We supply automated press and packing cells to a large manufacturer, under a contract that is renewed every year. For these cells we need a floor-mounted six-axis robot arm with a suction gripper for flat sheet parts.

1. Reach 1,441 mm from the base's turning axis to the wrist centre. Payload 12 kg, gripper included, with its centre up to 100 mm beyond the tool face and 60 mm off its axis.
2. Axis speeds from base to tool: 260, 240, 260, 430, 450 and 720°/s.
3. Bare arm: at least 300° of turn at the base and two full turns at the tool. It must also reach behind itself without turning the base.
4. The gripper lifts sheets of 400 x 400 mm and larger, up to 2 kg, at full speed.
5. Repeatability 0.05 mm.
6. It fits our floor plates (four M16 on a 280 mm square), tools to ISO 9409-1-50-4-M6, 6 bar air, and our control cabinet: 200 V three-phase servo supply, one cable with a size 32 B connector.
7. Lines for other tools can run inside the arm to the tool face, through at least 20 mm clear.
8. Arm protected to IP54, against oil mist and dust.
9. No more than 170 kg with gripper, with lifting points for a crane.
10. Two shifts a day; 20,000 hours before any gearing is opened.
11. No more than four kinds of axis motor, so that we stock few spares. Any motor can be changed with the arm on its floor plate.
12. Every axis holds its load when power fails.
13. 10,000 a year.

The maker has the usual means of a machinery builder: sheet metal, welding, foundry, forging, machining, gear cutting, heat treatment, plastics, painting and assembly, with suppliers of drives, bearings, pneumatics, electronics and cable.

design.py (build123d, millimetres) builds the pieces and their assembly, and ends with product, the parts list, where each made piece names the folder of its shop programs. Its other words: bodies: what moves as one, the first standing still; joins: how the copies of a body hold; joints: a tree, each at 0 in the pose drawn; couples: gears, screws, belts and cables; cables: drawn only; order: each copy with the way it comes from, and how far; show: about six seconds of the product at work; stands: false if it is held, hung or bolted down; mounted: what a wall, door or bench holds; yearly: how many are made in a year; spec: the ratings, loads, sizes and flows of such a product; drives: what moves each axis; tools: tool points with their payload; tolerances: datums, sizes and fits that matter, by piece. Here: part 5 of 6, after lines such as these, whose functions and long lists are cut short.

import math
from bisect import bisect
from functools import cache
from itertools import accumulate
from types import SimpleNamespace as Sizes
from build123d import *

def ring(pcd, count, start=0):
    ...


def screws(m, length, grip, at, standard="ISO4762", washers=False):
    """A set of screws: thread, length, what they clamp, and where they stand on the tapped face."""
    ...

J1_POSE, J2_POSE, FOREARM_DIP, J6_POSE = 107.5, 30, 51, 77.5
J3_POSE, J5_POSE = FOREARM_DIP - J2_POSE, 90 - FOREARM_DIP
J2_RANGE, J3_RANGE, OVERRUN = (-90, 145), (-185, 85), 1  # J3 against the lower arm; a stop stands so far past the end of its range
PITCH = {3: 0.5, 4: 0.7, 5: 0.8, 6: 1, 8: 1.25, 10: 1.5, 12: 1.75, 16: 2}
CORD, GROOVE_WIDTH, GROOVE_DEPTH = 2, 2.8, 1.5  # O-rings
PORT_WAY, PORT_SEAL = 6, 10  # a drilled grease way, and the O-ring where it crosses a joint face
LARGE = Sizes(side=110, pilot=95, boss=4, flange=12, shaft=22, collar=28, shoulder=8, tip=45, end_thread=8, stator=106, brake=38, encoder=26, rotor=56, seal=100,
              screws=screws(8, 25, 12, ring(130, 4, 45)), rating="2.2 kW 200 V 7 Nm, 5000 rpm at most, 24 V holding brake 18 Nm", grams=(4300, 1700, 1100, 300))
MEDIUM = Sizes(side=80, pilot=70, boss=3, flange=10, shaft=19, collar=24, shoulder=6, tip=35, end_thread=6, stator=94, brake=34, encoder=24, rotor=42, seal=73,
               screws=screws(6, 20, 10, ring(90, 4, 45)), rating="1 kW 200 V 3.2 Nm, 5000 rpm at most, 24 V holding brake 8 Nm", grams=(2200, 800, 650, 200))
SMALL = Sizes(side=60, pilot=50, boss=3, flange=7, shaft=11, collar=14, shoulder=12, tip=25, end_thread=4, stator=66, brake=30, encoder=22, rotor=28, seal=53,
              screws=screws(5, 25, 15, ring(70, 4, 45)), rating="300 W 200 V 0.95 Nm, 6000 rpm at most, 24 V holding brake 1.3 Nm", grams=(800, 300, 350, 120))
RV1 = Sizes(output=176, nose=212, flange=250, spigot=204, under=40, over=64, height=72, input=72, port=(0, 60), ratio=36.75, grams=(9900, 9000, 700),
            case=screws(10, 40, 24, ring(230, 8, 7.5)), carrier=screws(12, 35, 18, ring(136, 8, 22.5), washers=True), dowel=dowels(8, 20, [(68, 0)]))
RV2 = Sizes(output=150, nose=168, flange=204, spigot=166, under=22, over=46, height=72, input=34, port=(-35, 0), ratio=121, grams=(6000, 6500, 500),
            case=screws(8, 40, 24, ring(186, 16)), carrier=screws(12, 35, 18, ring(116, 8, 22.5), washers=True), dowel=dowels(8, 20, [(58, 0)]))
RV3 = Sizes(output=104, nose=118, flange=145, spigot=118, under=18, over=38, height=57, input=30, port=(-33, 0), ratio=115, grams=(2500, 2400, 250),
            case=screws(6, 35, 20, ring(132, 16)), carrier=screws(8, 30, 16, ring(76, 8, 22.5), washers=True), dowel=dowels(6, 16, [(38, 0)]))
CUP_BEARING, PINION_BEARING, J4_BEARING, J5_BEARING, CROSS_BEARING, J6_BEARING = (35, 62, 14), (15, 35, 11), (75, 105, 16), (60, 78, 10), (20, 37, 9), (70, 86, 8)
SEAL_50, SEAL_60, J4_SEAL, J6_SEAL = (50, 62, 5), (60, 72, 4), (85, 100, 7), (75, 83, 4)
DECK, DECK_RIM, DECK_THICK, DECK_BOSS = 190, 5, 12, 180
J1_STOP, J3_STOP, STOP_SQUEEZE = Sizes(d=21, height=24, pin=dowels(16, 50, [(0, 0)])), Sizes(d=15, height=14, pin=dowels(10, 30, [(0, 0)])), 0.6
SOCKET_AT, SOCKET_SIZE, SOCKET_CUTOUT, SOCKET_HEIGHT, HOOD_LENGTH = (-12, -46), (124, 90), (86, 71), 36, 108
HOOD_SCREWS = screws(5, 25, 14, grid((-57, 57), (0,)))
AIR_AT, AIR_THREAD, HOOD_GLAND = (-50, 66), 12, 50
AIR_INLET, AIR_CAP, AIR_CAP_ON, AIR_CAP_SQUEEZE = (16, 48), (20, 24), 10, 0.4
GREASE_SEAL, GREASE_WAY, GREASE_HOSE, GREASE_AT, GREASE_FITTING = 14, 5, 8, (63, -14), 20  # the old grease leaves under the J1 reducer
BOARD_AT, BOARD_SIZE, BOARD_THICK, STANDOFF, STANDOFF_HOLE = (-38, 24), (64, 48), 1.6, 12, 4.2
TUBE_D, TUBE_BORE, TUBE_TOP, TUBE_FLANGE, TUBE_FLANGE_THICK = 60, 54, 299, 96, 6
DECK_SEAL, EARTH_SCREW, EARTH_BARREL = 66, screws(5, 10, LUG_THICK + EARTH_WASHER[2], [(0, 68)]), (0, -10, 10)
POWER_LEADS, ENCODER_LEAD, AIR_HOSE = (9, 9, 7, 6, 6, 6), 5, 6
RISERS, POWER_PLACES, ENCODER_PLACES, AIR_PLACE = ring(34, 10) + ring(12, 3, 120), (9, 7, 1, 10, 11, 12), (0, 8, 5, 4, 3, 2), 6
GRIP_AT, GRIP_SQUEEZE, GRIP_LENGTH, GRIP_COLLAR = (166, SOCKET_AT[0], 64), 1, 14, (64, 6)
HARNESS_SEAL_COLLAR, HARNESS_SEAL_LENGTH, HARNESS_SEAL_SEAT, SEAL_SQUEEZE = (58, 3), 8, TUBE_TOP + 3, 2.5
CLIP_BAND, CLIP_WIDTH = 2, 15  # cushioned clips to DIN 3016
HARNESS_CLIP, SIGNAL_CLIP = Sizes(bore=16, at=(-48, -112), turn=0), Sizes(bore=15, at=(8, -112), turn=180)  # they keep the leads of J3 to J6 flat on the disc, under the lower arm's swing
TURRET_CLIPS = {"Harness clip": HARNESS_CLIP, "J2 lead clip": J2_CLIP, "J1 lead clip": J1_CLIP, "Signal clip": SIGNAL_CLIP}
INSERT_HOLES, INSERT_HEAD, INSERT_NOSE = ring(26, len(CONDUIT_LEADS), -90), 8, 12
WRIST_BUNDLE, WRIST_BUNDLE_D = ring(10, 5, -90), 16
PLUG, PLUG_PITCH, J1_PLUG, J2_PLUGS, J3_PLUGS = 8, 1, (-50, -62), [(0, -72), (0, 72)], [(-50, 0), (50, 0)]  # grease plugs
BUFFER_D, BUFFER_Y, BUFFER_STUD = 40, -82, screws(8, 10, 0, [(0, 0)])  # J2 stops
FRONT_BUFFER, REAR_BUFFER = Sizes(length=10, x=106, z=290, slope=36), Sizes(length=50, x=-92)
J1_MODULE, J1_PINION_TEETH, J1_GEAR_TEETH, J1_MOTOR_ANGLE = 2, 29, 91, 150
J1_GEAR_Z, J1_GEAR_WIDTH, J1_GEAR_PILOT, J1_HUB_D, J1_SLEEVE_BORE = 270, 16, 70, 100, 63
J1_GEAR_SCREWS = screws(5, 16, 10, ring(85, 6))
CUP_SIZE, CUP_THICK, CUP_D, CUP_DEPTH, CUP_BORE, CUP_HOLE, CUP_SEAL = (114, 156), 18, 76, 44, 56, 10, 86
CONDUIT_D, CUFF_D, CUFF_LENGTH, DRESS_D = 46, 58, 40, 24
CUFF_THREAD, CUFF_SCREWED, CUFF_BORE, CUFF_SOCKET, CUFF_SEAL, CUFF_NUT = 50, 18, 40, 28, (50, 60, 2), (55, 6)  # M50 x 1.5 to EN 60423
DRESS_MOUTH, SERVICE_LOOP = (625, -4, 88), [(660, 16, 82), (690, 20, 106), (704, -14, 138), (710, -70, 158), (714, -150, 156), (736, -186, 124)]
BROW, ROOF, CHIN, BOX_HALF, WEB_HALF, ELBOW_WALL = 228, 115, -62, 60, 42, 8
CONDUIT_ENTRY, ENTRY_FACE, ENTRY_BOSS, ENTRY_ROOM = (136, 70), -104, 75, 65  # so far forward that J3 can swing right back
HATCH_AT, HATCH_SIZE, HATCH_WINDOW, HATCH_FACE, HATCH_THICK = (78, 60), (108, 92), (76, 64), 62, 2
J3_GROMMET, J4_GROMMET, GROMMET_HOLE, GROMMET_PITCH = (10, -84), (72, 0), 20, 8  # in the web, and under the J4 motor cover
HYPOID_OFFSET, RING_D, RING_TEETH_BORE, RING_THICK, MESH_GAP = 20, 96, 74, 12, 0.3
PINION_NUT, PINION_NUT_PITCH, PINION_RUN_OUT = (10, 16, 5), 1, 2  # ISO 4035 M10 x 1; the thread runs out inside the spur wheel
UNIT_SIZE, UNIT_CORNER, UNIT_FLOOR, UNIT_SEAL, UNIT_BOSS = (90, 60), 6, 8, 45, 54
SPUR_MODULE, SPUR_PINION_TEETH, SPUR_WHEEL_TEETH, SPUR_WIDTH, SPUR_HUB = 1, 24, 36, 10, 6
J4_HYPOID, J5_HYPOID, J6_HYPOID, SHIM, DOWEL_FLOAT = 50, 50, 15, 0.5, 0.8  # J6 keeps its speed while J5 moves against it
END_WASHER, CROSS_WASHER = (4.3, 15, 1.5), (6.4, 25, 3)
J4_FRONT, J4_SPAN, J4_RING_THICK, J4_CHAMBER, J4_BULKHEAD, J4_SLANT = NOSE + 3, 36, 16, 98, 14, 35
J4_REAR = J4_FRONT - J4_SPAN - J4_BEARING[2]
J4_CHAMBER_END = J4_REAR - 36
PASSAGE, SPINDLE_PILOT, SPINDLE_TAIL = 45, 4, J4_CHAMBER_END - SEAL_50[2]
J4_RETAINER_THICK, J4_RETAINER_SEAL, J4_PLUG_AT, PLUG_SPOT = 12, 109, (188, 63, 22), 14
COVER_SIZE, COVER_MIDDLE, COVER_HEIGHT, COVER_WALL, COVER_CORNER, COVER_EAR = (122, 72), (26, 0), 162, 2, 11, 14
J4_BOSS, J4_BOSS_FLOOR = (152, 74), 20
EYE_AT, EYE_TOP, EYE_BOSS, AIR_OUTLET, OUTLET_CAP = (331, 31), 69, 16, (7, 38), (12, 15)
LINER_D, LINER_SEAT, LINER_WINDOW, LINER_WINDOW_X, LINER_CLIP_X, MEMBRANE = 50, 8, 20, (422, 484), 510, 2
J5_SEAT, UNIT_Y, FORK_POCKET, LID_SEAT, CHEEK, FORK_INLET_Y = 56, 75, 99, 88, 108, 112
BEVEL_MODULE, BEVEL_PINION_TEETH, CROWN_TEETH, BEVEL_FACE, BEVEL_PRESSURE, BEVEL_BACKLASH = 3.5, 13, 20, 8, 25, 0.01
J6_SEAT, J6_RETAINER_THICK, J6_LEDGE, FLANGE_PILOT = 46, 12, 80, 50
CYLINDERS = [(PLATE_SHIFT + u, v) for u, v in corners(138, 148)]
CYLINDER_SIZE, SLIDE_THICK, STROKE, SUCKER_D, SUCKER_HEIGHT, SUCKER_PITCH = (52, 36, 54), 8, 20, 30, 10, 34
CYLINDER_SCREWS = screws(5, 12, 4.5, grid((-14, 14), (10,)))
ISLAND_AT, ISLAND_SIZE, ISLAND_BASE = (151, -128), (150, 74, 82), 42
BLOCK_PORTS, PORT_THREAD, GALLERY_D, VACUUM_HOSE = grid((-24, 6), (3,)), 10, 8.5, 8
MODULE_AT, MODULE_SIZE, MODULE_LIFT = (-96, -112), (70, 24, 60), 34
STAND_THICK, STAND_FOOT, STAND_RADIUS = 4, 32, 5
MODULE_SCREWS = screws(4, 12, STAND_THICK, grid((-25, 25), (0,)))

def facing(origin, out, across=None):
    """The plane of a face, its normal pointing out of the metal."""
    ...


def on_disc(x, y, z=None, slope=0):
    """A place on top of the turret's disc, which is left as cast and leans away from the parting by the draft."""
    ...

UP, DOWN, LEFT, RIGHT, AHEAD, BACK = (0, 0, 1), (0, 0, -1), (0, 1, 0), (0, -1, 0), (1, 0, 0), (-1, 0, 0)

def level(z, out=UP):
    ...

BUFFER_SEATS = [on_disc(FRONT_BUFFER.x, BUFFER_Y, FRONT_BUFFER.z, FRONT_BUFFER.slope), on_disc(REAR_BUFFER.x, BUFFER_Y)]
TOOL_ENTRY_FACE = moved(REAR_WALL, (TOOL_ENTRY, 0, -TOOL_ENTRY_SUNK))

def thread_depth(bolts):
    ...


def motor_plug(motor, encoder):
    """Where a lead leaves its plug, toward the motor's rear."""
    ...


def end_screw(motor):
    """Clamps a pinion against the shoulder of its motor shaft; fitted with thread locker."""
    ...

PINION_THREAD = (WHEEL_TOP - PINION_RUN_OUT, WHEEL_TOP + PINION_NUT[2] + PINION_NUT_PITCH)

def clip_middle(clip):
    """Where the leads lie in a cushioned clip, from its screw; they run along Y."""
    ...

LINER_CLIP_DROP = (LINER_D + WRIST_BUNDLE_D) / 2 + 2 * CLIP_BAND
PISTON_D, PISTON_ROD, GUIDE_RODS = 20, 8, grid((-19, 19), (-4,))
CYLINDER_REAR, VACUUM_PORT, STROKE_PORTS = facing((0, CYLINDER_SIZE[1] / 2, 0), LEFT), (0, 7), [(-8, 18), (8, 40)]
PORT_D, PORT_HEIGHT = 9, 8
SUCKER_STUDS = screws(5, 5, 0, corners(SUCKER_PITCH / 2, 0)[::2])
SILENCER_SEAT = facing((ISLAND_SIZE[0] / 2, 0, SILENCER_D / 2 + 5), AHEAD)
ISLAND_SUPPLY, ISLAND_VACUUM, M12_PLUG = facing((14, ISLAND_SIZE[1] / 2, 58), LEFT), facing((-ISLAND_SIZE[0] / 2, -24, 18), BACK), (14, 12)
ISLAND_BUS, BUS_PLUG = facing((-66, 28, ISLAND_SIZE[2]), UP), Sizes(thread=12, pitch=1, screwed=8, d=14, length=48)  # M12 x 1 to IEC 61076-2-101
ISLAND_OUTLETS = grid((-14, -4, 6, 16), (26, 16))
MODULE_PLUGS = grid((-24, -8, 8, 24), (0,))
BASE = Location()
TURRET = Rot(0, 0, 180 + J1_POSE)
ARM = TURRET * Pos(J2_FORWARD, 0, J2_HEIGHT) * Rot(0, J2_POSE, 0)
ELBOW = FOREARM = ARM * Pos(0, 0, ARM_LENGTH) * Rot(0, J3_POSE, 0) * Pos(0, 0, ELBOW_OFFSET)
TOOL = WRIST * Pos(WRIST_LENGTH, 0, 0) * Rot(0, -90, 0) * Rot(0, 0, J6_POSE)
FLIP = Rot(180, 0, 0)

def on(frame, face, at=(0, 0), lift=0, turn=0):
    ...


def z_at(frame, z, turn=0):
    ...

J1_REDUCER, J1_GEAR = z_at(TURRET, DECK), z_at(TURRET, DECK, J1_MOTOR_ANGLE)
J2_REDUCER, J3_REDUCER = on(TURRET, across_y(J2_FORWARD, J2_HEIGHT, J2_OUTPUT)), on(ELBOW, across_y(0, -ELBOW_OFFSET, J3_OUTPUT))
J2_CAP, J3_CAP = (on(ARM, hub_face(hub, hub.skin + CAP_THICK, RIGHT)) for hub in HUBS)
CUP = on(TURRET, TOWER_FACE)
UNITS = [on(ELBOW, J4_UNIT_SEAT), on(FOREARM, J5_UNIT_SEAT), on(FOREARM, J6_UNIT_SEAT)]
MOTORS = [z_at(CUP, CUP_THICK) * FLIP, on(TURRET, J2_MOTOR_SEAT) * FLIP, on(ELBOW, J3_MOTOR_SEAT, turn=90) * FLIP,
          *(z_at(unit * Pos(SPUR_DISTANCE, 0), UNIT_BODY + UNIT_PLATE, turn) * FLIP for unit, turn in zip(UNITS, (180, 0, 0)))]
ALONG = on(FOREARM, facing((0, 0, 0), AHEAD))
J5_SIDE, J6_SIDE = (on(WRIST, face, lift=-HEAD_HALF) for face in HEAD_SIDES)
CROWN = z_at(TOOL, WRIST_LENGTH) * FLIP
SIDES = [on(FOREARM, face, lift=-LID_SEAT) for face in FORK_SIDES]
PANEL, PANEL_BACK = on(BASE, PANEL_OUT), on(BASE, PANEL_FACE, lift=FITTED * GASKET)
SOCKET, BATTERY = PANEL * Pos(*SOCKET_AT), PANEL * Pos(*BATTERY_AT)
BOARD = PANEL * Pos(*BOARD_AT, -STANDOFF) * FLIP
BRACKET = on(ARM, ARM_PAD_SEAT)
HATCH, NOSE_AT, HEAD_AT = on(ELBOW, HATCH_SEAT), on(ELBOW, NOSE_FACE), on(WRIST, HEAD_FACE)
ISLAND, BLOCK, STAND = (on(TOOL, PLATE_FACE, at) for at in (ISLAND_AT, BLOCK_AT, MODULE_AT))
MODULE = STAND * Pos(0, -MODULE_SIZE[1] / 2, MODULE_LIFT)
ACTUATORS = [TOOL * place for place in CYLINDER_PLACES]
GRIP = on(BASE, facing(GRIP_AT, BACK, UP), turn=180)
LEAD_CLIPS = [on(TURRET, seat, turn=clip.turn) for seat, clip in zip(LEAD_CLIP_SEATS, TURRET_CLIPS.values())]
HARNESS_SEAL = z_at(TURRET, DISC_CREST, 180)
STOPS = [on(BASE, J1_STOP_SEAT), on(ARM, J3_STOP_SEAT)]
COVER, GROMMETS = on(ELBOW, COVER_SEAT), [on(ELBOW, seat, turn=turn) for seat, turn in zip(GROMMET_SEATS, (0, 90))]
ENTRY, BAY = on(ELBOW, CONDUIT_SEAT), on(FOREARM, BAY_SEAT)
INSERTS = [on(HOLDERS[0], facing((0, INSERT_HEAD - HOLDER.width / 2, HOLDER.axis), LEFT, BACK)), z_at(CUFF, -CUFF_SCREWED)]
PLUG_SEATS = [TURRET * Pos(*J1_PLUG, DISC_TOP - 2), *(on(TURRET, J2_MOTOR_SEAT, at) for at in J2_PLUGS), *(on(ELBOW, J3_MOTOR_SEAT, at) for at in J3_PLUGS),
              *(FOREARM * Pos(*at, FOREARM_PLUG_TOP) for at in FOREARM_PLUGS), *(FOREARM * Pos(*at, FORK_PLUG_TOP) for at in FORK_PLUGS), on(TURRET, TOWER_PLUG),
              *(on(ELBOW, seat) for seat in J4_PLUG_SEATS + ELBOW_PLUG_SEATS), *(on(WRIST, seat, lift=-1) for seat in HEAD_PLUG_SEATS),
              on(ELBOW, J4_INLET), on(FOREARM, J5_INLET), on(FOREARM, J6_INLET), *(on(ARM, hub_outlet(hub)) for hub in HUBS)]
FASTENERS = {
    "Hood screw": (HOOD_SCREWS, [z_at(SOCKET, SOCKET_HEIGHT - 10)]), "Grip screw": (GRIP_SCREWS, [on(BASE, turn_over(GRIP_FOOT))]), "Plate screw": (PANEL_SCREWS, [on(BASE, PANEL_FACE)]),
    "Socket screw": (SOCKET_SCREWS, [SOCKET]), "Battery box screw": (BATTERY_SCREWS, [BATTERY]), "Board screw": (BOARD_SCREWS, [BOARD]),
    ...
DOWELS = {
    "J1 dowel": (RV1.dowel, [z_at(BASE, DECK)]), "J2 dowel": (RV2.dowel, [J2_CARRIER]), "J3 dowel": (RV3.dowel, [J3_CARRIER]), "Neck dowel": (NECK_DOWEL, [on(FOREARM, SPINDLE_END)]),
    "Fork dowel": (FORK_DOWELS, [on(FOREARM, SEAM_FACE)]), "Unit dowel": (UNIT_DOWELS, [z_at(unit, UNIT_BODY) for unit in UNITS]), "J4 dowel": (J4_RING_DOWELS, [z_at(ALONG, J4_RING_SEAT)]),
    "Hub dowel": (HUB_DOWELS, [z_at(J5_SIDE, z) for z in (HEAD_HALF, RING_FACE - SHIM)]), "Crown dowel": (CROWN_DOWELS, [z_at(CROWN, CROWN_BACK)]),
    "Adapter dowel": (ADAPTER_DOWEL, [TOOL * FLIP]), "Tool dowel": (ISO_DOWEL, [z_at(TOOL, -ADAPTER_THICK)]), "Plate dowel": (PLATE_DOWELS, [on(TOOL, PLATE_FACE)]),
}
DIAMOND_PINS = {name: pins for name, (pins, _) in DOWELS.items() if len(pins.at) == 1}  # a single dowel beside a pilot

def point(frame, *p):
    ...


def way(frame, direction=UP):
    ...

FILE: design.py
def each(name, *numbers):
    return [f"{name}-{n}" for n in numbers]


def first(*names):
    return [f"{name}-1" for name in names]


def many(name, count, start=1):
    return each(name, *range(start, start + count))


def fixings(name, face=None):
    """The copies of a set of screws: all, or those on one of its faces."""
    bolts, faces = FASTENERS[name]
    return many(name, len(bolts.at) * len(faces)) if face is None else many(name, len(bolts.at), 1 + face * len(bolts.at))


def washers(name):
    return [copy.replace("screw", "washer") for copy in fixings(name)]


def all_of(*names):
    return [copy for name in names for copy in fixings(name)]


def made(name, material, finish):
    return {name: {"folder": name.lower().replace(" ", "_").replace("-", "_"), "material": material, "finish": finish}}


def bought(name, what, finish, material, grams, threads=()):
    return {name: {"bought": what, "finish": finish, "material": material, "grams": grams, **({"threads": list(threads)} if threads else {})}}


def female(face, bolts):
    return [{"male": False, "d": bolts.m, "pitch": PITCH[bolts.m], "from": point(face.location, *at, 0), "to": point(face.location, *at, -thread_depth(bolts))} for at in bolts.at]


def male(d, length, pitch=None):
    return [{"male": True, "d": d, "pitch": pitch or PITCH[d], "from": [0, 0, 0], "to": [0, 0, -length]}]


def motor_pieces(name, motor):
    what = f"AC servo motor {motor.side} flange {motor.rating}, IP65, with shaft seal, thermal protector and absolute encoder"
    return {**bought(f"{name} stator", what, "black paint", "aluminium A380", motor.grams[0]),
            **bought(f"{name} rotor", what, "steel", "steel C45", motor.grams[1], female(level(motor.tip), end_screw(motor))),
            **bought(f"{name} brake", what, "black paint", "steel C45", motor.grams[2]), **bought(f"{name} encoder", what, "black plastic", "PBT-GF30", motor.grams[3])}


def reducer_pieces(name, rv, threads=()):
    what, steel = f"cycloidal reducer {rv.flange} mm, ratio {rv.ratio}, with angular-contact main bearings and lip seal", "bearing steel 100Cr6"
    return {**bought(f"{name} reducer case", what, "blackened steel", steel, rv.grams[0]), **bought(f"{name} reducer input", what, "steel", steel, rv.grams[2], threads),
            **bought(f"{name} reducer carrier", what, "steel", steel, rv.grams[1], female(level(0, DOWN), rv.carrier))}


def bearing_pieces(name, kind, size, grams):
    what = f"{kind} {size[0]} x {size[1]} x {size[2]}"
    return {**bought(f"{name} bearing inner", what, "steel", "bearing steel 100Cr6", 0.35 * grams), **bought(f"{name} bearing outer", what, "steel", "bearing steel 100Cr6", 0.65 * grams)}


def hypoid_pieces(name, ratio, grams):
    # Bought as a lapped pair, as the shop cuts no hypoid teeth
    what = f"hypoid reducer set for {name}, ring {RING_D} mm, ratio {ratio}, hardened and lapped"
    thread = {"male": True, "d": PINION_NUT[0], "pitch": PINION_NUT_PITCH, "from": [0, 0, PINION_THREAD[0]], "to": [0, 0, PINION_THREAD[1]]}
    return {**bought(f"{name} ring gear", what, "steel", GEAR_STEEL, grams), **bought(f"{name} hypoid pinion", what, "steel", GEAR_STEEL, 130, [thread])}


YELLOW, YELLOW_PLASTIC, SILVER = "#f2b705 paint", "#f2b705 plastic", "anodised aluminium"
# The foundry heat-treats its A356 to T6 before machining
CAST, ALLOY, GEAR_STEEL, SHAFT_STEEL, SHEET = "aluminium A356", "aluminium 6061-T6", "case-hardening steel 16MnCr5", "alloy steel 42CrMo4", "mild steel S235"
O_RINGS = {"J1 O-ring": RV1.spigot - 3, "J2 O-ring": RV2.spigot - 3, "J3 O-ring": RV3.spigot - 3, "Cup O-ring": CUP_SEAL, "Unit O-ring": UNIT_SEAL,
           "Deck O-ring": DECK_SEAL, "Grease O-ring": GREASE_SEAL, "Port O-ring": PORT_SEAL, "J4 O-ring": J4_RETAINER_SEAL,
           "Large motor O-ring": LARGE.seal, "J3 motor O-ring": MEDIUM.seal, "Small motor O-ring": SMALL.seal}
CYLINDER = f"guided double-acting air cylinder with hollow vacuum rod, bore {PISTON_D}, stroke {STROKE}, 6 bar"
PIECES = {}

for entry in [
    *(made(name, CAST, YELLOW) for name in ("Base", "Turret", "Lower arm", "Elbow housing", "Forearm", "Wrist fork", "Wrist head", "Motor cup")),
    made("Gear housing", CAST, "aluminium"), made("Motor plate", ALLOY, "aluminium"),
    *(made(name, ALLOY, YELLOW) for name in ("Elbow hatch", "Forearm hatch", "Motor shroud", "Fork lid", "J4 retainer", "J6 retainer")),
    *(made(name, "TPE", YELLOW_PLASTIC) for name in ("Shoulder cap", "Elbow cap")), made("J4 motor cover", "PC-ABS V0", YELLOW_PLASTIC),
    made("Connector plate", SHEET, YELLOW), made("Conduit bracket", SHEET, "black paint"), made("Grip bracket", SHEET, "black paint"),
    *(made(name, "stainless steel 304", "stainless steel") for name in ("J5 shim", "Crown shim", "J6 bearing shim")),
    *(made(name, GEAR_STEEL, "steel") for name in ("Centre gear", "J1 pinion", "Spur pinion", "Spur wheel", "Cross shaft", "Crown gear")),
    *(made(name, SHAFT_STEEL, "blackened steel") for name in ("J4 spindle", "J5 hub", "Trunnion", "Tool flange")),
    *(made(name, "steel C45", "blackened steel") for name in ("Centre tube", "Pinion spacer", "Pinion sleeve", "Cross sleeve", "J4 inner spacer", "J4 outer spacer")),
    *(made(name, ALLOY, SILVER) for name in ("Tool adapter", "Gripper column", "Gripper plate", "Vacuum block")), made("Module stand", "aluminium 5052-H32", SILVER),
    *(made(f"{name} gasket", "rubber NBR", "black rubber") for name in ("Plate", "Battery", "Elbow", "Forearm")),
    made("Cable liner", "acetal (POM)", "black plastic"), made("Battery board", "FR4", "green"),
    motor_pieces("Large", LARGE), motor_pieces("J3", MEDIUM), motor_pieces("Small", SMALL),
    reducer_pieces("J1", RV1, female(level(J1_GEAR_Z - DECK), J1_GEAR_SCREWS)), reducer_pieces("J2", RV2), reducer_pieces("J3", RV3),
    hypoid_pieces("J4", J4_HYPOID, 560), hypoid_pieces("J5", J5_HYPOID, 510), hypoid_pieces("J6", J6_HYPOID, 600),
    bearing_pieces("Cup", "ball bearing 6007-2RS", CUP_BEARING, 155), bearing_pieces("Pinion", "open 40 degree angular-contact ball bearing, universally matched, 7202 B", PINION_BEARING, 45),
    bearing_pieces("J4", "angular-contact ball bearing 71915", J4_BEARING, 360), bearing_pieces("J5", "angular-contact ball bearing 71812", J5_BEARING, 105),
    bearing_pieces("Cross", "angular-contact ball bearing 71904", CROSS_BEARING, 36), bearing_pieces("J6", "crossed-roller bearing", J6_BEARING, 110),
    *(bought(name, "radial lip seal {} x {} x {}".format(*size), "black rubber", "rubber NBR", size[1] // 6) for name, size in (("Seal 50", SEAL_50), ("Seal 60", SEAL_60), ("J4 seal", J4_SEAL), ("J6 seal", J6_SEAL))),
    {name: {"bought": f"ORING {inside}x{CORD}", "material": "rubber NBR"} for name, inside in O_RINGS.items()},
    {name: {"bought": f"{bolts.standard} M{bolts.m}x{bolts.length}"} for name, (bolts, _) in FASTENERS.items()},
    {name: {"bought": f"ISO2338 {pins.d}x{pins.length}"} for name, (pins, _) in DOWELS.items() if name not in DIAMOND_PINS},
    *(bought(name, f"diamond locating pin {pins.d} r6 x {pins.length}, hardened and ground", "steel", "bearing steel 100Cr6", round(pins.d ** 2 * pins.length / 200, 1)) for name, pins in DIAMOND_PINS.items()),
    {name.replace("screw", "washer"): {"bought": f"ISO7089 M{bolts.m}"} for name, (bolts, _) in FASTENERS.items() if bolts.washer},
    bought("Plug", "taper screw plug DIN 906 M8 x 1", "zinc steel", "free-cutting steel 11SMnPb30", 3, male(PLUG, PLUG, PLUG_PITCH)),  # drawn parallel
    bought("Earth lug", "right-angle ring terminal M5 for 2.5 mm2", "nickel", "copper", 2),
    bought("Earth washer", "serrated lock washer DIN 6798 A 5.3", "zinc steel", "spring steel", 0.3),  # drawn without its teeth
    bought("Vacuum tee", "push-in tee, 8 mm hose to two of 6 mm, with mounting hole", "white plastic", "PBT-GF30", 12),
    {name: {"bought": f"ISO4035 M{AIR_THREAD}"} for name in ("Air inlet nut", "Grease outlet nut")},
    {"Standoff": {"bought": f"STANDOFF M3x{STANDOFF}"}},
    *(bought(f"{name} pin", f"hardened dowel pin {pin.d} r6 x {pin.length}", "steel", "bearing steel 100Cr6", grams)
      for name, pin, grams in (("J1 stop", J1_STOP.pin, 78), ("J3 stop", J3_STOP.pin, 18))),
    *(bought(name, "plain washer {} x {} x {}".format(*size), "zinc steel", "steel C45", size[1] ** 2 // 110) for name, size in (("Pinion washer", END_WASHER), ("Cross washer", CROSS_WASHER))),
    {"Pinion nut": {"bought": f"ISO4035 M{PINION_NUT[0]}x{PINION_NUT_PITCH}"}},  # clamps wheel, inner rings, sleeve and shim against the pinion's collar with 10 kN
    bought("Pinion shim", "shim ring DIN 988 15 x 21 x 0.5", "steel", "spring steel", 0.7),  # made up in steps of 0.05 to the mounting distance marked on each lapped set
    bought("J4 shim", "shim ring 75 x 85 x 0.5", "steel", "spring steel", 5), bought("J6 shim", "shim ring DIN 988 20 x 28 x 0.5", "steel", "spring steel", 1),
    *(bought(name, f"urethane buffer sleeve {stop.d} x {stop.pin.d} x {stop.height}", "#e0b030 plastic", "TPU", grams) for name, stop, grams in (("J1 stop", J1_STOP, 5), ("J3 stop", J3_STOP, 2))),
    *(bought(name, f"urethane buffer {BUFFER_D} x {buffer.length} with M{BUFFER_STUD.m} stud", "#e0b030 plastic", "TPU", grams, male(BUFFER_STUD.m, BUFFER_STUD.length))
      for name, buffer, grams in (("J2 front buffer", FRONT_BUFFER, 45), ("J2 rear buffer", REAR_BUFFER, 95))),
    bought("Robot socket", "heavy-duty connector size 32 B, IP65 bulkhead housing with flange gasket, power and signal inserts, 40 A 500 V", "#6f7c8c paint", "aluminium A380", 520, female(level(SOCKET_HEIGHT - 10), HOOD_SCREWS)),
    bought("Cable hood", "heavy-duty connector size 32 B, screw-locked top-entry hood with inserts", "#6f7c8c paint", "aluminium A380", 620,
           [{"male": False, "d": HOOD_GLAND, "pitch": 1.5, "from": [0, 0, HOOD_LENGTH], "to": [0, 0, HOOD_LENGTH - 14]}]),
    bought("Dust cap", f"push-on dust cap for a {AIR_INLET[0]} mm air coupling", "black rubber", "rubber NBR", 4),
    bought("Hood gland", "cable gland M50", "black plastic", "PA6", 70, male(HOOD_GLAND, 12, 1.5)),
    bought("Air inlet", "bulkhead air coupling M12", "nickel", "brass C360", 55, male(AIR_THREAD, 12)),
    bought("Air outlet", "self-closing miniature air plug M8 x 1", "nickel", "brass C360", 15, male(PLUG, PLUG, PLUG_PITCH)),
    bought("Outlet cap", f"push-on dust cap for a {AIR_OUTLET[0]} mm air plug", "black rubber", "rubber NBR", 1),
    bought("Battery box", "panel battery box with lid and 0.5 A fuse, four alkaline C cells, 6 V 7.8 Ah", "black plastic", "ABS", 340), bought("Grommet", f"slit two-hole cable grommet with strain relief, for a {GROMMET_HOLE} mm hole", "black rubber", "rubber NBR", 3),
    bought("Harness grip", "slit multi-hole cable grommet with strain relief, 54 mm", "black rubber", "rubber NBR", 70),
    *(bought(name, f"{half} of a ribbed clamp for {CONDUIT_D} mm corrugated conduit", "black plastic", "PA6-GF30", grams) for name, half, grams in (("Conduit holder", "foot", 50), ("Conduit cap", "cap", 20))),
    bought("Conduit fitting", f"straight fitting IP66 for {CONDUIT_D} mm corrugated conduit, with locking clip, M50 x 1.5", "black plastic", "PA6", 65, male(CUFF_THREAD, CUFF_SCREWED, 1.5)),
    bought("Conduit nut", "lock nut M50 x 1.5", "nickel", "brass C360", 33, [{"male": False, "d": CUFF_THREAD, "pitch": 1.5, "from": [0, 0, 0], "to": [0, 0, CUFF_NUT[1]]}]),
    bought("Conduit seal", "flat sealing ring {} x {} x {}".format(*CUFF_SEAL), "black rubber", "rubber NBR", 2),
    bought("Passage grommet", f"membrane grommet for a {PASSAGE} mm hole", "black rubber", "rubber NBR", 8),
    bought("Cable bush", f"flanged cable bush for a {TUBE_BORE} mm hole", "white plastic", "PA6", 8),
    *(bought(name, f"rubber-cushioned cable clamp DIN 3016 for {clip.bore} mm", "black rubber", "stainless steel 304", clip.bore) for name, clip in TURRET_CLIPS.items()),
    bought("Harness seal", f"slit multi-hole sealing grommet IP54 with strain relief, {TUBE_BORE} mm", "black rubber", "rubber NBR", 28),
    bought("Conduit insert", f"slit nine-hole sealing grommet IP54 with strain relief, for {CONDUIT_D} mm corrugated conduit", "black rubber", "rubber NBR", 30),
    bought("Edge strip", "grommet strip for a 2.5 mm edge", "black rubber", "rubber NBR", 2),
    bought("Liner clip", f"double cable clip with ratchet lock, for {LINER_D} mm tube and a {WRIST_BUNDLE_D} mm bundle", "black plastic", "PA6", 9),  # drawn without its lock
    bought("Grease fitting", "hose fitting M8 x 1 for 8 mm grease hose", "nickel", "brass C360", 20, male(PLUG, 8, PLUG_PITCH)),
    bought("Grease outlet", "bulkhead hose fitting M12 with screw cap", "nickel", "brass C360", 35, male(AIR_THREAD, 12)),
    bought("Dress clip", "hose clip for 24 mm", "white plastic", "PA6", 16),
    bought("Cylinder", CYLINDER, "#e4e2ea paint", ALLOY, 230, female(level(0), CYLINDER_SCREWS)),
    bought("Cylinder slide", CYLINDER, SILVER, ALLOY, 90, female(level(-CYLINDER_SIZE[2] - SLIDE_THICK, DOWN), SUCKER_STUDS)),
    bought("Suction cup", f"ribbed flat suction cup {SUCKER_D} with M5 stud", "black rubber", "rubber NBR", 7, male(SUCKER_STUDS.m, SUCKER_STUDS.length)),  # drawn without its ribs
    bought("Valve island", "valve island, eight 24 V 1 W valves with vacuum ejector, 0.8 bar, 70 l/min", "#e4e2ea plastic", ALLOY, 1100,
           female(level(0, DOWN), FASTENERS["Island screw"][0]) + female(SILENCER_SEAT, screws(AIR_THREAD, 10, 0, [(0, 0)]))
           + [{"male": False, "d": BUS_PLUG.thread, "pitch": BUS_PLUG.pitch, "from": point(ISLAND_BUS.location), "to": point(ISLAND_BUS.location, 0, 0, -BUS_PLUG.screwed - 2)}]),
    bought("Bus plug", "straight moulded fieldbus plug M12 x 1", "black plastic", "PA6", 12, male(BUS_PLUG.thread, BUS_PLUG.screwed, BUS_PLUG.pitch)),
    bought("Vacuum filter", "vacuum filter with M12 stud", "#8c2020 plastic", "PC", 60, male(AIR_THREAD, 10)),
    bought("Block fitting", "push-in air fitting M10 for 8 mm hose", "white plastic", "brass C360", 16, male(PORT_THREAD, 8)),
    bought("Bus module", "IP67 fieldbus I/O module 24 V 4 A", "black plastic", "PBT-GF30", 190, female(facing((0, MODULE_SIZE[1] / 2, MODULE_SIZE[2] / 2), LEFT), MODULE_SCREWS)),
]:
    PIECES.update(entry)


def motor_case(name, n):
    return [f"{name} {part}-{n}" for part in ("stator", "brake", "encoder")]


def unit_case(k):
    """What stands still in the gear unit of J4, J5 or J6."""
    return [*(f"{name}-{k + 1}" for name in ("Gear housing", "Unit O-ring", "Port O-ring", "Motor plate", "Pinion spacer", "Small motor O-ring")), *motor_case("Small", k + 1),
            *many("Pinion bearing outer", 4, 4 * k + 1), *many("Unit dowel", 2, 2 * k + 1), *fixings("Unit motor screw", k), *fixings("Unit long screw", k), *fixings("Unit lug screw", k)]


BODIES = {
    "base": ["Base-1"],
    "turret": [*first("Turret", "J1 reducer case", "J1 O-ring", "Seal 60", "Motor cup", "Cup O-ring", "Cup bearing outer", "J2 reducer case", "J2 O-ring", "Motor shroud", "Conduit holder"),
               *first("Conduit cap", "Conduit insert", "Harness seal", *TURRET_CLIPS),
               *motor_case("Large", 1), *motor_case("Large", 2), *many("Large motor O-ring", 2), *washers("Cup screw"), *first("J2 front buffer", "J2 rear buffer"), *each("Plug", 1, 2, 3, 10),
               *all_of("J1 case screw", "Cup screw", "Large motor screw", "J2 case screw", "Shroud screw", "Turret holder screw", "Lead clip screw")],
    "lower arm": [*first("Lower arm", "J2 reducer carrier", "J3 reducer carrier", "J2 dowel", "J3 dowel", "Shoulder cap", "Elbow cap", "Conduit bracket", "Dress clip"), "Conduit holder-2",
                  "Conduit cap-2", "J3 stop pin-1", "J3 stop-1", *each("Plug", 20, 21), *each("Port O-ring", 4, 5), *washers("J2 carrier screw"), *washers("J3 carrier screw"),
                  *all_of("J2 carrier screw", "J3 carrier screw", "Bracket screw", "Arm holder screw", "Arm clip screw")],
    "elbow": [*first("Elbow housing", "J3 reducer case", "J3 O-ring", "J3 motor O-ring", "Elbow hatch", "J4 outer spacer", "J4 retainer", "J4 O-ring", "J4 seal", "Seal 50"), *motor_case("J3", 1), *unit_case(0),
              *first("J4 motor cover", "Elbow gasket", "Conduit seal", "Conduit fitting", "Conduit nut"), "Conduit insert-2", "Cable bush-2", "Passage grommet-2",
              *many("Grommet", 2), *many("J4 bearing outer", 2), *each("Plug", 4, 5, 11, 12, 13, 14, 17), *all_of("J3 case screw", "J3 motor screw", "Hatch screw", "Cover screw", "J4 retainer screw")],
    "forearm": [*first("Forearm", "J4 spindle", "J4 inner spacer", "J4 shim", "J4 ring gear", "Neck dowel", "Cable liner", "Air outlet", "Outlet cap", "Wrist fork"), *unit_case(1), *unit_case(2),
                *(copy for name in ("J4 bearing inner", "J5 bearing outer", "J4 dowel", "Fork dowel", "Fork lid") for copy in many(name, 2)), *each("Seal 60", 2, 3), *each("Dress clip", 2, 3), *each("Plug", 6, 7, 8, 9, 18, 19),
                *first("Forearm gasket", "Forearm hatch", "Passage grommet", "Edge strip", "Liner clip"), *all_of("J4 ring screw", "Neck screw", "Fork screw", "Ear screw", "Forearm clip screw", "Forearm hatch screw", "Liner screw")],
    "wrist": [*first("Wrist head", "J5 hub", "J5 shim", "J5 ring gear", "Trunnion", "J6 bearing outer", "J6 bearing shim", "J6 retainer", "J6 seal"), "Seal 50-2", "J5 shim-2", *many("J5 bearing inner", 2),
              *many("Cross bearing outer", 2), *many("Hub dowel", 4), *each("Plug", 15, 16), *all_of("Hub screw", "Trunnion screw", "J6 retainer screw")],
    "tool": [*first("Tool flange", "Crown gear", "J6 bearing inner", "Tool adapter", "Tool dowel", "Gripper column", "Gripper plate", "Valve island", "Vacuum filter", "Bus plug", "Vacuum block", "Module stand", "Bus module"),
             *first("Crown shim", "Adapter dowel"), *many("Crown dowel", 2), *many("Plate dowel", 2), *many("Cylinder", 4), *many("Block fitting", 3), *many("Vacuum tee", 2),
             *all_of("Tee screw", "Crown screw", "Adapter screw", "Column screw", "Cylinder screw", "Island screw", "Block screw", "Stand screw", "Module screw")],
    "J1 input": [*first("J1 reducer input", "Centre gear"), *fixings("Centre gear screw")],
    "J1 rotor": first("Large rotor", "J1 pinion", "J1 pinion screw", "Cup bearing inner"),
    "J2 rotor": ["Large rotor-2", "J2 reducer input-1"],
    "J3 rotor": first("J3 rotor", "J3 reducer input"),
    **{f"J{k + 3} pinion": [f"J{k + 3} hypoid pinion-1", f"Pinion sleeve-{k}", f"Spur wheel-{k}", f"Pinion shim-{k}", f"Pinion nut-{k}", *many("Pinion bearing inner", 4, 4 * k - 3)] for k in (1, 2, 3)},
    **{f"J{k + 3} rotor": [f"{name}-{k}" for name in ("Small rotor", "Spur pinion", "Pinion washer", "Spur pinion screw")] for k in (1, 2, 3)},
    "cross shaft": [*first("Cross shaft", "Cross sleeve", "J6 shim", "J6 ring gear", "Cross washer", "Cross shaft screw"), "J6 shim-2", *many("Cross bearing inner", 2)],
    **{f"slide {k}": [f"Cylinder slide-{k}", *many("Suction cup", 2, 2 * k - 1)] for k in (1, 2, 3, 4)},
}


def hinge(name, fixed, moves, frame, limits=None, pose=0):
    return {"name": name, "type": "hinge", "on": fixed, "moves": moves, "at": point(frame), "axis": way(frame), **({"range": [a - pose for a in limits]} if limits else {})}


# The ranges are those of the bare arm. With this gripper and its dress pack on, the user sets narrower limits on J1, J2, J4, J5 and J6
# This gripper turns right round with J5 within 45 degrees of straight; with J5 at 90 its bus module and valve island leave J6 160 degrees.
JOINTS = [
    hinge("J1", "base", "turret", z_at(BASE, DECK + RV1.under), (-170, 170), J1_POSE),
    hinge("J2", "turret", "lower arm", z_at(J2_REDUCER, RV2.under), J2_RANGE, J2_POSE),
    # J3 swings back over the lower arm until the conduit lies beside it, and folds forward until the forearm does.
    hinge("J3", "lower arm", "elbow", z_at(J3_REDUCER, RV3.under), J3_RANGE, J3_POSE),
    hinge("J4", "elbow", "forearm", z_at(ALONG, J4_REAR + J4_SPAN), (-190, 190)),
    hinge("J5", "forearm", "wrist", J5_SIDE, (-180, 180), J5_POSE),
    hinge("J6", "wrist", "tool", z_at(CROWN, J6_SEAT), (-450, 450), -J6_POSE),
    hinge("J1 input", "turret", "J1 input", z_at(J1_GEAR, RV1.over)),
    hinge("J1 rotor", "turret", "J1 rotor", CUP),
    hinge("J2 rotor", "turret", "J2 rotor", MOTORS[1] * FLIP),
    hinge("J3 rotor", "elbow", "J3 rotor", MOTORS[2] * FLIP),
    *(hinge(f"J{k + 4} pinion", link, f"J{k + 4} pinion", UNITS[k]) for k, link in enumerate(("elbow", "forearm", "forearm"))),
    *(hinge(f"J{k + 4} rotor", link, f"J{k + 4} rotor", MOTORS[k + 3] * FLIP) for k, link in enumerate(("elbow", "forearm", "forearm"))),
    hinge("cross shaft", "wrist", "cross shaft", z_at(J6_SIDE, J5_SEAT)),
    *({"name": f"lift {k + 1}", "type": "slide", "on": "tool", "moves": f"slide {k + 1}", "at": point(place, 0, 0, -30), "axis": way(place, DOWN), "range": [0, STROKE]} for k, place in enumerate(ACTUATORS)),
]


def couple(follows, drive, ratio, follower, driver, unit=False):
    return {"follows": follows, "drive": drive, "ratio": ratio, "between": [follower, driver], **({"unit": True} if unit else {})}


SPUR_RATIO, BEVEL_RATIO, J1_SPUR_RATIO = SPUR_WHEEL_TEETH / SPUR_PINION_TEETH, CROWN_TEETH / BEVEL_PINION_TEETH, J1_GEAR_TEETH / J1_PINION_TEETH
COUPLES = [
    couple("J1 input", "J1", -RV1.ratio, "J1 reducer input-1", "J1 reducer case-1", True), couple("J1 rotor", "J1 input", -J1_SPUR_RATIO, "J1 pinion-1", "Centre gear-1"),
    couple("J2 rotor", "J2", RV2.ratio, "J2 reducer input-1", "J2 reducer carrier-1", True), couple("J3 rotor", "J3", -RV3.ratio, "J3 reducer input-1", "J3 reducer case-1", True),
    couple("cross shaft", "J6", -BEVEL_RATIO, "Cross shaft-1", "Crown gear-1"),
    *(couple(f"{axis} pinion", drive, ratio, f"{axis} hypoid pinion-1", f"{axis} ring gear-1", True) for axis, drive, ratio in (("J4", "J4", J4_HYPOID), ("J5", "J5", J5_HYPOID), ("J6", "cross shaft", J6_HYPOID))),
    *(couple(f"J{k + 3} rotor", f"J{k + 3} pinion", -SPUR_RATIO, f"Spur pinion-{k}", f"Spur wheel-{k}") for k in (1, 2, 3)),
]


def drive(joint, name, n, rated, peak, speed, **more):
    return {"joint": joint, "by": [f"{name} stator-{n}", f"{name} rotor-{n}"], "rated": rated, "peak": peak, "speed": speed, "brake": True, **more}


# Motor torque x ratio x 0.85 through the cycloidal reducers, x 0.6 through the hypoid sets; the peaks are the gearing's limits, and at J6 its motor's.
DRIVES = [drive("J1", "Large", 1, 650, 1300, 260), drive("J2", "Large", 2, 715, 1600, 240), drive("J3", "J3", 1, 310, 650, 260),
          drive("J4", "Small", 1, 42, 120, 430), drive("J5", "Small", 2, 42, 120, 450), drive("J6", "Small", 3, 20, 59, 720, **{"with": "J5"}),
          *({"joint": f"lift {k}", "by": [f"Cylinder-{k}", f"Cylinder slide-{k}"], "rated": 150, "peak": 185, "speed": 300} for k in (1, 2, 3, 4))]

# Dowels and standoffs are drawn at their nominal size; a dowel is m6 in a reamed H7 hole, and a standoff clinches into the plate
# Every screw is set in thread locker, and the plugs in thread sealant; neither is listed as a join
# The seam of forearm and fork, the motor plates, hub, trunnion, crown gear and J6 retainer have no room for an O-ring, and are bedded in flange sealant, which is not drawn
JOINS = [["Cup bearing inner-1", "J1 pinion-1", "press"],
         *([pin, f"{seat}-1", "press"] for name, count, seat in (
             ("J1", 1, "Base"), ("J2", 1, "Lower arm"), ("J3", 1, "Lower arm"), ("Neck", 1, "J4 spindle"), ("J4", 2, "J4 spindle"), ("Fork", 2, "Forearm"), ("Hub", 4, "J5 hub"),
             ("Crown", 2, "Tool flange"), ("Adapter", 1, "Tool flange"), ("Tool", 1, "Gripper column"), ("Plate", 2, "Gripper plate")) for pin in many(f"{name} dowel", count)),
         *([f"Unit dowel-{k + 1}", f"Gear housing-{k // 2 + 1}", "press"] for k in range(6)),
         *([piece, seat, "press"] for piece, seat in (("J1 stop pin-1", "Base-1"), ("J3 stop pin-1", "Lower arm-1"), ("J1 stop-1", "J1 stop pin-1"), ("J3 stop-1", "J3 stop pin-1"),
                                                      ("Cable bush-1", "Centre tube-1"), ("Cable bush-2", "Elbow housing-1"))),
         ["Harness seal-1", "Turret-1", "press"], ["Conduit insert-2", "Conduit fitting-1", "press"], ["Passage grommet-2", "Elbow housing-1", "press"], ["Dust cap-1", "Air inlet-1", "press"],
         *([cap, "Lower arm-1", "snap"] for cap in first("Shoulder cap", "Elbow cap")), *([lid, "Wrist fork-1", "press"] for lid in many("Fork lid", 2)),
         *([grommet, "Elbow housing-1", "press"] for grommet in many("Grommet", 2)), ["Outlet cap-1", "Air outlet-1", "press"], ["Passage grommet-1", "Wrist fork-1", "press"],
         ["Liner clip-1", "Cable liner-1", "clamp"], ["Conduit insert-1", "Conduit holder-1", "clamp"],
         *([f"Standoff-{k}", "Connector plate-1", "press"] for k in (1, 2, 3, 4)),
         *([seal, seat, "press"] for seal, seat in (("Harness grip-1", "Grip bracket-1"), ("Seal 60-1", "Turret-1"), ("Seal 60-2", "Wrist fork-1"), ("Seal 60-3", "Wrist fork-1"), ("Seal 50-1", "Elbow housing-1"), ("Seal 50-2", "Wrist head-1"),
                                                    ("J4 seal-1", "J4 retainer-1"), ("J6 seal-1", "J6 retainer-1")))]


def put(copies, frame=None, direction=UP, travel=40):
    """A step of assembly: the copies come in from that direction of the frame."""
    copies = [copies] if isinstance(copies, str) else copies
    return {"put": copies, "from": way(frame, direction), "travel": travel} if frame is not None else {"put": copies}


def put_round(copy, frame, *moves):
    """A step of several straight moves, from the copy's place outward."""
    return {"put": [copy], "path": [[Vector(move).length * v for v in way(frame, move)] for move in moves]}


def screw_in(name, face=0, travel=None):
    bolts, faces = FASTENERS[name]
    return put(fixings(name, face), faces[face], UP, travel or bolts.length + 10)


def washers_on(name, travel):
    return put(washers(name), FASTENERS[name][1][0], UP, travel)


def group(name, steps, frame, direction, travel):
    return [{"group": name, "steps": steps}, put(f"@{name}", frame, direction, travel)]


def both_rings(name, n):
    return [f"{name} bearing inner-{n}", f"{name} bearing outer-{n}"]


def motor_steps(name, n, frame):
    return [put([*motor_case(name, n), f"{name} rotor-{n}"]), put(f"{name} motor O-ring-{n}", frame, UP, 50)]


def reducer_steps(name, frame):
    return [put(first(f"{name} reducer case", f"{name} reducer carrier", f"{name} reducer input")), put(f"{name} O-ring-1", frame, UP, 40)]


def unit_steps(k):
    """A gear unit is built on the bench."""
    unit, motor, n = UNITS[k], MOTORS[k + 3], k + 1
    rows = [put(both_rings("Pinion", 4 * k + row), unit, UP, 85) for row in (1, 2, 3, 4)]
    shaft = [put(f"J{k + 4} hypoid pinion-1"), put(f"Pinion shim-{n}", unit, UP, 85), *rows[:2], put([f"Pinion sleeve-{n}", f"Pinion spacer-{n}"], unit, UP, 70), *rows[2:]]
    drive_end = [*motor_steps("Small", n, motor), put(f"Motor plate-{n}", motor, UP, 40), put(f"Spur pinion-{n}", motor, UP, 20), put(f"Pinion washer-{n}", motor, UP, 10), screw_in("Spur pinion screw", k)]
    steps = [put(f"Gear housing-{n}"), *group(f"J{k + 4} shaft", shaft, unit, DOWN, 90), put(f"Spur wheel-{n}", unit, UP, 30), put(f"Pinion nut-{n}", unit, UP, 15),
             put(many("Unit dowel", 2, 2 * k + 1), unit, UP, 20), *group(f"J{k + 4} motor", drive_end, unit, UP, 40), screw_in("Unit motor screw", k, 140)]
    return [plugs_in(17 + k), put([f"Unit O-ring-{n}", f"Port O-ring-{n}"], unit, UP, 60), *group(f"J{k + 4} unit", steps, unit, UP, 90), screw_in("Unit long screw", k, 175), screw_in("Unit lug screw", k, 60)]


def plugs_in(*numbers):
    return put(each("Plug", *numbers), PLUG_SEATS[numbers[0] - 1], UP, 20)


OUT_BY_HATCH = [(0, -ENTRY_FACE - BOX_HALF + 1.5, 0), (HATCH_AT[0] - CONDUIT_ENTRY[0], 0, HATCH_AT[1] - CONDUIT_ENTRY[1]), (0, 2 * BOX_HALF + 20, 0)]
# Leads are pulled in as each link goes on, and the gear chambers are filled through their plugs at the end; the steps list only solid pieces
ORDER = [
    *group("base", [
        put("Base-1"), put(first("J1 dowel", "Deck O-ring", "Grease O-ring", "J1 stop pin"), BASE, UP, 80),
        *group("turret", [
            put("Turret-1"), put("Seal 60-1", BASE, DOWN, 50), plugs_in(1), plugs_in(10),
            *group("J1 reducer", [*reducer_steps("J1", BASE), put("Centre gear-1", BASE), screw_in("Centre gear screw")], BASE, DOWN, 50), screw_in("J1 case screw")], BASE, UP, 80),
        washers_on("J1 carrier screw", 20), screw_in("J1 carrier screw"), put("Deck O-ring-2", BASE, DOWN, 20), put("Centre tube-1", BASE, DOWN, 320), screw_in("Tube screw"),
        put(first("Cable bush", "Grease fitting", "Earth lug"), BASE, DOWN, 30), put("Earth washer-1", BASE, DOWN, 20), screw_in("Earth screw"),
        *group("grip", [put("Grip bracket-1"), put("Harness grip-1", GRIP, DOWN, 25)], BASE, BACK, 70), screw_in("Grip screw")], None, UP, 0),
    put("J1 stop-1", BASE, UP, 70), put_round("Harness seal-1", TURRET, (0, 0, 14), (-18, 0, 0), (-108, -180, 0)),
    *(step for k, name in enumerate(TURRET_CLIPS) for step in (put(f"{name}-1", LEAD_CLIPS[k], BACK if name == "J1 lead clip" else UP), screw_in("Lead clip screw", k))),
    *(put(buffer, on(TURRET, seat)) for buffer, seat in zip(first("J2 front buffer", "J2 rear buffer"), BUFFER_SEATS)),
    put("Plate gasket-1", PANEL),
    *group("panel", [
        put("Connector plate-1"), put(many("Standoff", 4), PANEL, UP, 20), put("Battery board-1", BOARD, UP, 20), screw_in("Board screw"), put("Robot socket-1", PANEL), screw_in("Socket screw"),
        put("Battery gasket-1", PANEL), put("Battery box-1", PANEL, UP, 80), screw_in("Battery box screw"), put(first("Air inlet", "Grease outlet"), PANEL), put(first("Air inlet nut", "Grease outlet nut"), PANEL, DOWN, 20)], PANEL, UP, 80),
    screw_in("Plate screw"),
    put("Cup O-ring-1", BASE, UP, 210),
    *group("J1 drive", [
        put("J1 pinion-1"), put(both_rings("Cup", 1), BASE, UP, 60), put("Motor cup-1", BASE, UP, 70), *group("J1 motor", motor_steps("Large", 1, MOTORS[0]), BASE, UP, 60),
        screw_in("Large motor screw", 0, 190), screw_in("J1 pinion screw")], BASE, UP, 310),
    washers_on("Cup screw", 20), screw_in("Cup screw"), put("Conduit holder-1", BASE, UP, 280), put("Conduit insert-1", BASE, UP, 280), put("Conduit cap-1", BASE, UP, 280), screw_in("Turret holder screw"),
    *group("J2 reducer", reducer_steps("J2", J2_REDUCER), J2_REDUCER, DOWN, 90), screw_in("J2 case screw"), plugs_in(2, 3),
    *group("J2 motor", motor_steps("Large", 2, MOTORS[1]), J2_REDUCER, UP, 130), screw_in("Large motor screw", 1, 190), put("Motor shroud-1", J2_REDUCER, UP, 110), screw_in("Shroud screw"),
    *group("lower arm", [put("Lower arm-1"), put([*first("J2 dowel", "J3 dowel", "J3 stop pin"), *each("Port O-ring", 4, 5)], STOPS[1]), put("J3 stop-1", STOPS[1])], J2_CAP, UP, 120),
    washers_on("J2 carrier screw", 85), screw_in("J2 carrier screw", 0, 115),
    put("Plug-20", J2_CAP, UP, 95), put("Shoulder cap-1", J2_CAP),
    put("Conduit bracket-1", BRACKET), screw_in("Bracket screw"), put(["Conduit holder-2", "Dress clip-1"], BRACKET), put("Conduit cap-2", BRACKET), screw_in("Arm holder screw"), screw_in("Arm clip screw"),

    *group("elbow", [
        put("Elbow housing-1"), *group("J3 reducer", reducer_steps("J3", J3_REDUCER), J3_REDUCER, DOWN, 80), screw_in("J3 case screw"), plugs_in(4, 5, 11), plugs_in(12, 13, 14),
        put("Conduit seal-1", ENTRY), put("Conduit fitting-1", ENTRY),
        put_round("Conduit nut-1", ELBOW, *OUT_BY_HATCH), put_round("Cable bush-2", ELBOW, (HATCH_AT[0] - J4_CHAMBER_END + J4_BULKHEAD, 0, 0), (0, 0, HATCH_AT[1]), OUT_BY_HATCH[-1]),
        put_round("Conduit insert-2", ELBOW, (0, -ENTRY_FACE - BOX_HALF + 7, 0), *OUT_BY_HATCH[1:]), put("Passage grommet-2", on(ELBOW, TOOL_ENTRY_FACE)),
        *group("J3 motor", motor_steps("J3", 1, MOTORS[2]), J3_REDUCER, UP, 110), screw_in("J3 motor screw", 0, 170), put(first("Seal 50", "J4 O-ring"), ALONG, UP, 100),
        *group("spindle", [
            put("J4 spindle-1"), put(many("J4 dowel", 2), ALONG, DOWN, 60), *group("J4 retainer", [put("J4 retainer-1"), put("J4 seal-1", ALONG, DOWN, 20)], ALONG, DOWN, 120), put(both_rings("J4", 1), ALONG, DOWN, 110),
            put(first("J4 inner spacer", "J4 outer spacer"), ALONG, DOWN, 90), put(both_rings("J4", 2), ALONG, DOWN, 70), put("J4 shim-1", ALONG, DOWN, 55), put("J4 ring gear-1", ALONG, DOWN, 55),
            screw_in("J4 ring screw", 0, 65)], ALONG, UP, 110),
        screw_in("J4 retainer screw"), *unit_steps(0), put("Elbow gasket-1", HATCH, UP, 20),
        put("Elbow hatch-1", HATCH, UP, 20), screw_in("Hatch screw"), *(put(f"Grommet-{k + 1}", place, UP, 15) for k, place in enumerate(GROMMETS)),
        put("J4 motor cover-1", COVER, UP, COVER_HEIGHT + 10), screw_in("Cover screw")], J3_REDUCER, UP, 60),
    washers_on("J3 carrier screw", 85), screw_in("J3 carrier screw", 0, 110), put("Plug-21", J3_CAP, UP, 95), put("Elbow cap-1", J3_CAP),
    put("Neck dowel-1", ALONG, UP, 20), put("Forearm-1", ALONG, UP, 30), screw_in("Neck screw", 0, 370), put(many("Fork dowel", 2), ALONG, UP, 20),
    *group("liner", [put("Cable liner-1"), put("Edge strip-1", FOREARM, DOWN, 15), put("Liner clip-1", ALONG, UP, 110)], ALONG, UP, 370), screw_in("Liner screw", 0, 45),
    *group("fork", [put("Wrist fork-1"), put("Passage grommet-1", ALONG, DOWN, 25), *(step for k in (0, 1) for step in (put(f"Seal 60-{k + 2}", SIDES[k], UP, 70), put(both_rings("J5", k + 1), SIDES[k], UP, 70))),
                    *unit_steps(1), *unit_steps(2)], ALONG, UP, 180), screw_in("Fork screw", 0, 170), screw_in("Ear screw", 0, 170),
    put("Forearm gasket-1", BAY), put("Forearm hatch-1", BAY), screw_in("Forearm hatch screw"),
    *group("head", [put("Wrist head-1"), plugs_in(15), plugs_in(16)], ALONG, UP, 150),
    *group("J5 hub", [put("J5 hub-1"), put(many("Hub dowel", 2), J5_SIDE, DOWN, 20), put(many("Hub dowel", 2, 3), J5_SIDE, UP, 20)], J5_SIDE, UP, 80),
    put("J5 shim-1", J5_SIDE), put("J5 ring gear-1", J5_SIDE), screw_in("Hub screw", 0, 80),
    {"put": ["Cross shaft-1"], "path": [[60 * v for v in way(J6_SIDE, DOWN)], [100 * v for v in way(CROWN)]]}, put("J6 shim-2", J6_SIDE, UP, 70),
    *group("trunnion", [put("Trunnion-1"), put("J5 shim-2", J6_SIDE, DOWN, 15), put(both_rings("Cross", 1), J6_SIDE, DOWN, 20), put("Cross sleeve-1", J6_SIDE),
                        put(both_rings("Cross", 2), J6_SIDE, UP, 20)], J6_SIDE, UP, 80),
    screw_in("Trunnion screw", 0, 80), put("J6 shim-1", J6_SIDE), put("J6 ring gear-1", J6_SIDE), put("Cross washer-1", J6_SIDE), screw_in("Cross shaft screw", 0, 40),
    put("Seal 50-2", TOOL, UP, 20),
    *group("flange", [
        put("Tool flange-1"), put(many("Crown dowel", 2), TOOL, UP, 115), put("Adapter dowel-1", TOOL, DOWN, 20),
        *group("J6 retainer", [put("J6 retainer-1"), put("J6 seal-1", TOOL, DOWN, 20), put("J6 bearing shim-1", TOOL, UP, 20)], TOOL, UP, 125), put(both_rings("J6", 1), TOOL, UP, 115),
        put("Crown shim-1", TOOL, UP, 105), put("Crown gear-1", TOOL, UP, 105), screw_in("Crown screw")], TOOL, DOWN, 130),
    screw_in("J6 retainer screw"), *(put(f"Fork lid-{k + 1}", side) for k, side in enumerate(SIDES)),
    plugs_in(6, 7, 8, 9), put([*each("Dress clip", 2, 3), "Air outlet-1"], FOREARM), put("Outlet cap-1", FOREARM), screw_in("Forearm clip screw", 0), screw_in("Forearm clip screw", 1),
    put("Tool adapter-1", TOOL, DOWN), screw_in("Adapter screw"),
    *group("gripper", [
        put("Gripper plate-1"), put(many("Plate dowel", 2), TOOL, UP, 20),
        *(step for k in range(4) for step in (put([f"Cylinder-{k + 1}", f"Cylinder slide-{k + 1}"], TOOL, DOWN), screw_in("Cylinder screw", k))), put(many("Suction cup", 8), TOOL, DOWN, 15),
        put(many("Vacuum tee", 2), TOOL, DOWN), screw_in("Tee screw", 0), screw_in("Tee screw", 1),
        put(first("Valve island", "Vacuum block", "Module stand", "Gripper column"), TOOL), screw_in("Island screw"), screw_in("Block screw"), screw_in("Stand screw"), put("Vacuum filter-1", TOOL, AHEAD, 20),
        put("Bus module-1", TOOL, UP, 70), screw_in("Module screw"), put([*many("Block fitting", 2), "Bus plug-1"], TOOL, UP, 20), put("Block fitting-3", TOOL, AHEAD, 20), put("Tool dowel-1", TOOL, UP, 20)], TOOL, DOWN, 130),
    screw_in("Column screw"), put("Cable hood-1", PANEL), screw_in("Hood screw", 0, 110), put(first("Hood gland", "Dust cap"), PANEL),
]

FRAMES = {"base": BASE, "turret": TURRET, "lower arm": ARM, "elbow": ELBOW, "forearm": FOREARM, "tool": TOOL}


def via(link, *points, frame=None):
    """Points of a cable's way on one link; three more numbers give its heading there."""
    frame = frame or FRAMES[link]
    return [(link, Vector(point(frame, *p[:3])), Vector(way(frame, p[3:])) if p[3:] else None) for p in points]


def cable(d, finish, *stretches):
    stops, through = [stop for stretch in stretches for stop in stretch], []
    for k, (link, at, heading) in enumerate(stops):
        behind, ahead = at - stops[max(k - 1, 0)][1], stops[min(k + 1, len(stops) - 1)][1] - at
        heading = heading or (behind * ahead.length ** 2 + ahead * behind.length ** 2 if behind.length and ahead.length else behind + ahead)
        through.append([link, [round(v, 1) for v in at], [round(v, 3) for v in heading.normalized()]])
    return {"d": d, "finish": finish, "through": through}


def into_plug(link, axis, encoder, from_rear=False):
    motor = (LARGE, LARGE, MEDIUM, SMALL, SMALL, SMALL)[axis - 1]
    x, y, z = motor_plug(motor, encoder)
    length = 0 if from_rear else (motor.encoder if encoder else motor.brake) - 4
    return via(link, (x, y, z + length, *(UP if from_rear else DOWN)), frame=MOTORS[axis - 1])


def bundle(frame, across, *stops):
    """Frames along a bundle's way, from places with their headings; each is carried on from the last without twist."""
    frames, across, last = [], Vector(across), Vector(stops[0][3:])
    for stop in stops:
        heading = Vector(stop[3:]).normalized()
        across, last = across - (last + heading) * (across.dot(heading) / (1 + last.dot(heading))), heading
        frames.append(frame * Plane(stop[:3], across, heading).location)
    return frames


def along(link, frames, at):
    return [stop for frame in frames for stop in via(link, (*at, 0, *UP), frame=frame)]


# The slack loops under the deck and in the elbow, and the share of the twist of J1 that lies before each place of the first
HARNESS_LOOP, LOOP_TWIST = bundle(BASE, DOWN, (-58, -96, 32, *BACK), (-106, -48, 32, *LEFT), (-58, 0, 32, *AHEAD), (0, 0, 90, *UP)), (0.3, 0.4, 0.55, 0.7)
ELBOW_LOOP = bundle(ELBOW, UP, (92, -22, 66, *BACK), (50, -24, 0, *DOWN), (46, -12, -56, *DOWN), (12, -2, -92, *BACK), (-22, 10, -52, *UP), (28, 14, 0, *AHEAD), (J4_CHAMBER_END - 28, 0, 0, *AHEAD))
LINER_WAY = bundle(FOREARM, DOWN, (LINER_WINDOW_X[0] - 22, 0, -8, *AHEAD), *((LINER_CLIP_X + end * CLIP_WIDTH / 2, 0, -LINER_CLIP_DROP, *AHEAD) for end in (-1, 1)))
CLIPPED = ring(9, 5, -144) + ring(9, 4, 45)  # the conduit's leads in the signal clip and in the harness clip


def riser(k, start=None):
    """From the socket through the grip, round the loop, up the centre tube and through the seal; the leads lie untwisted with J1 at 0."""
    u, v = RISERS[k]
    pin = via("base", (-1.3 * v, 6 - 1.3 * u, -20, *DOWN), frame=SOCKET)
    gripped = via("base", *((u, v, z, *UP) for z in (-STAND_THICK - GRIP_COLLAR[1], GRIP_LENGTH)), frame=GRIP)
    loop = along("base", [z_at(frame, 0, share * J1_POSE) for frame, share in zip(HARNESS_LOOP, LOOP_TWIST)], (u, v))
    return (start or pin) + gripped + loop + along("turret", [z_at(HARNESS_SEAL, z) for z in (-HARNESS_SEAL_LENGTH, HARNESS_SEAL_COLLAR[1])], (u, v))


def in_clip(clip, u, v, heading):
    x, _, z = clip_middle(clip)
    return via("turret", *((x + u, end * heading[1] * CLIP_WIDTH / 2, z + v, *heading) for end in (-1, 1)), frame=on(TURRET, on_disc(*clip.at), turn=clip.turn))


def to_conduit(n):
    """Past the turret's web, through a clip under the lower arm, and into that hole of the conduit's insert."""
    (u, v), power = CLIPPED[n], n > 4
    clipped = in_clip(HARNESS_CLIP, u, v, RIGHT) if power else in_clip(SIGNAL_CLIP, -u, v, LEFT)
    return via("turret", (u - (30 if power else 12), -42, (338 if power else 334) + v, -1, -3, -1)) + clipped + along("turret", [z_at(INSERTS[0], z) for z in (-INSERT_HEAD, INSERT_NOSE)], INSERT_HOLES[n])


def from_conduit(n):
    return via("elbow", *((*INSERT_HOLES[n], z, *DOWN) for z in (INSERT_NOSE, -INSERT_HEAD)), frame=INSERTS[1])


def through_grommet(n, side):
    return via("elbow", *((side * GROMMET_PITCH / 2, 0, z, *UP) for z in (-(ELBOW_WALL, J4_BOSS_FLOOR)[n], 2)), frame=GROMMETS[n])


def through_spindle(n):
    """From the conduit round the elbow's loop, along J4, out by the liner's window and through its clip."""
    return from_conduit(n) + along("elbow", ELBOW_LOOP, WRIST_BUNDLE[-n]) + along("forearm", LINER_WAY, WRIST_BUNDLE[-n])


def to_wrist_motor(axis, encoder):
    """From the liner's clip round to the plug."""
    side = 1 if axis == 5 else -1
    return via("forearm", (LINER_CLIP_X + 40, side * 36, -LINER_CLIP_DROP + (7 if encoder else -2), 0, side, 0)) + into_plug("forearm", axis, encoder)


def service_loop(lift):
    """The slack for J5 and J6: from the dress pack's mouth over the fork's gap, and back round its cheek."""
    x, y, z = DRESS_MOUTH
    return via("forearm", (x, y, z + lift, *AHEAD), *((u - lift, v, w + lift / 2) for u, v, w in SERVICE_LOOP))


def module_plug(k, heading):
    return via("tool", (*MODULE_PLUGS[k], MODULE_SIZE[2] + M12_PLUG[1], *heading), frame=MODULE)


def into(link, port):
    return via(link, (0, 0, 0, *DOWN), frame=port)


def out_of(link, port):
    return via(link, (0, 0, 0, *UP), frame=port)


def stroke_hose(n, side):
    """From a valve, over the plate and down through its window, to one end of a cylinder."""
    k, (u, v) = 3 - n, CYLINDERS[n]
    arch = via("tool", (100, -116 - 9 * side, 80 + 8 * k), (36 - 5 * k, -124 - 9 * side, 46 + 6 * k), (8 - 8 * k, -126 - 9 * side, -66, *DOWN), (0.65 * u, 0.55 * v, -112 - 10 * side))
    return cable(AIR_HOSE, PALE, out_of("tool", ISLAND * Pos(*ISLAND_OUTLETS[2 * k + side], ISLAND_SIZE[2] + PORT_HEIGHT)), arch, into("tool", on(ACTUATORS[n], CYLINDER_REAR, STROKE_PORTS[side], PORT_HEIGHT)))
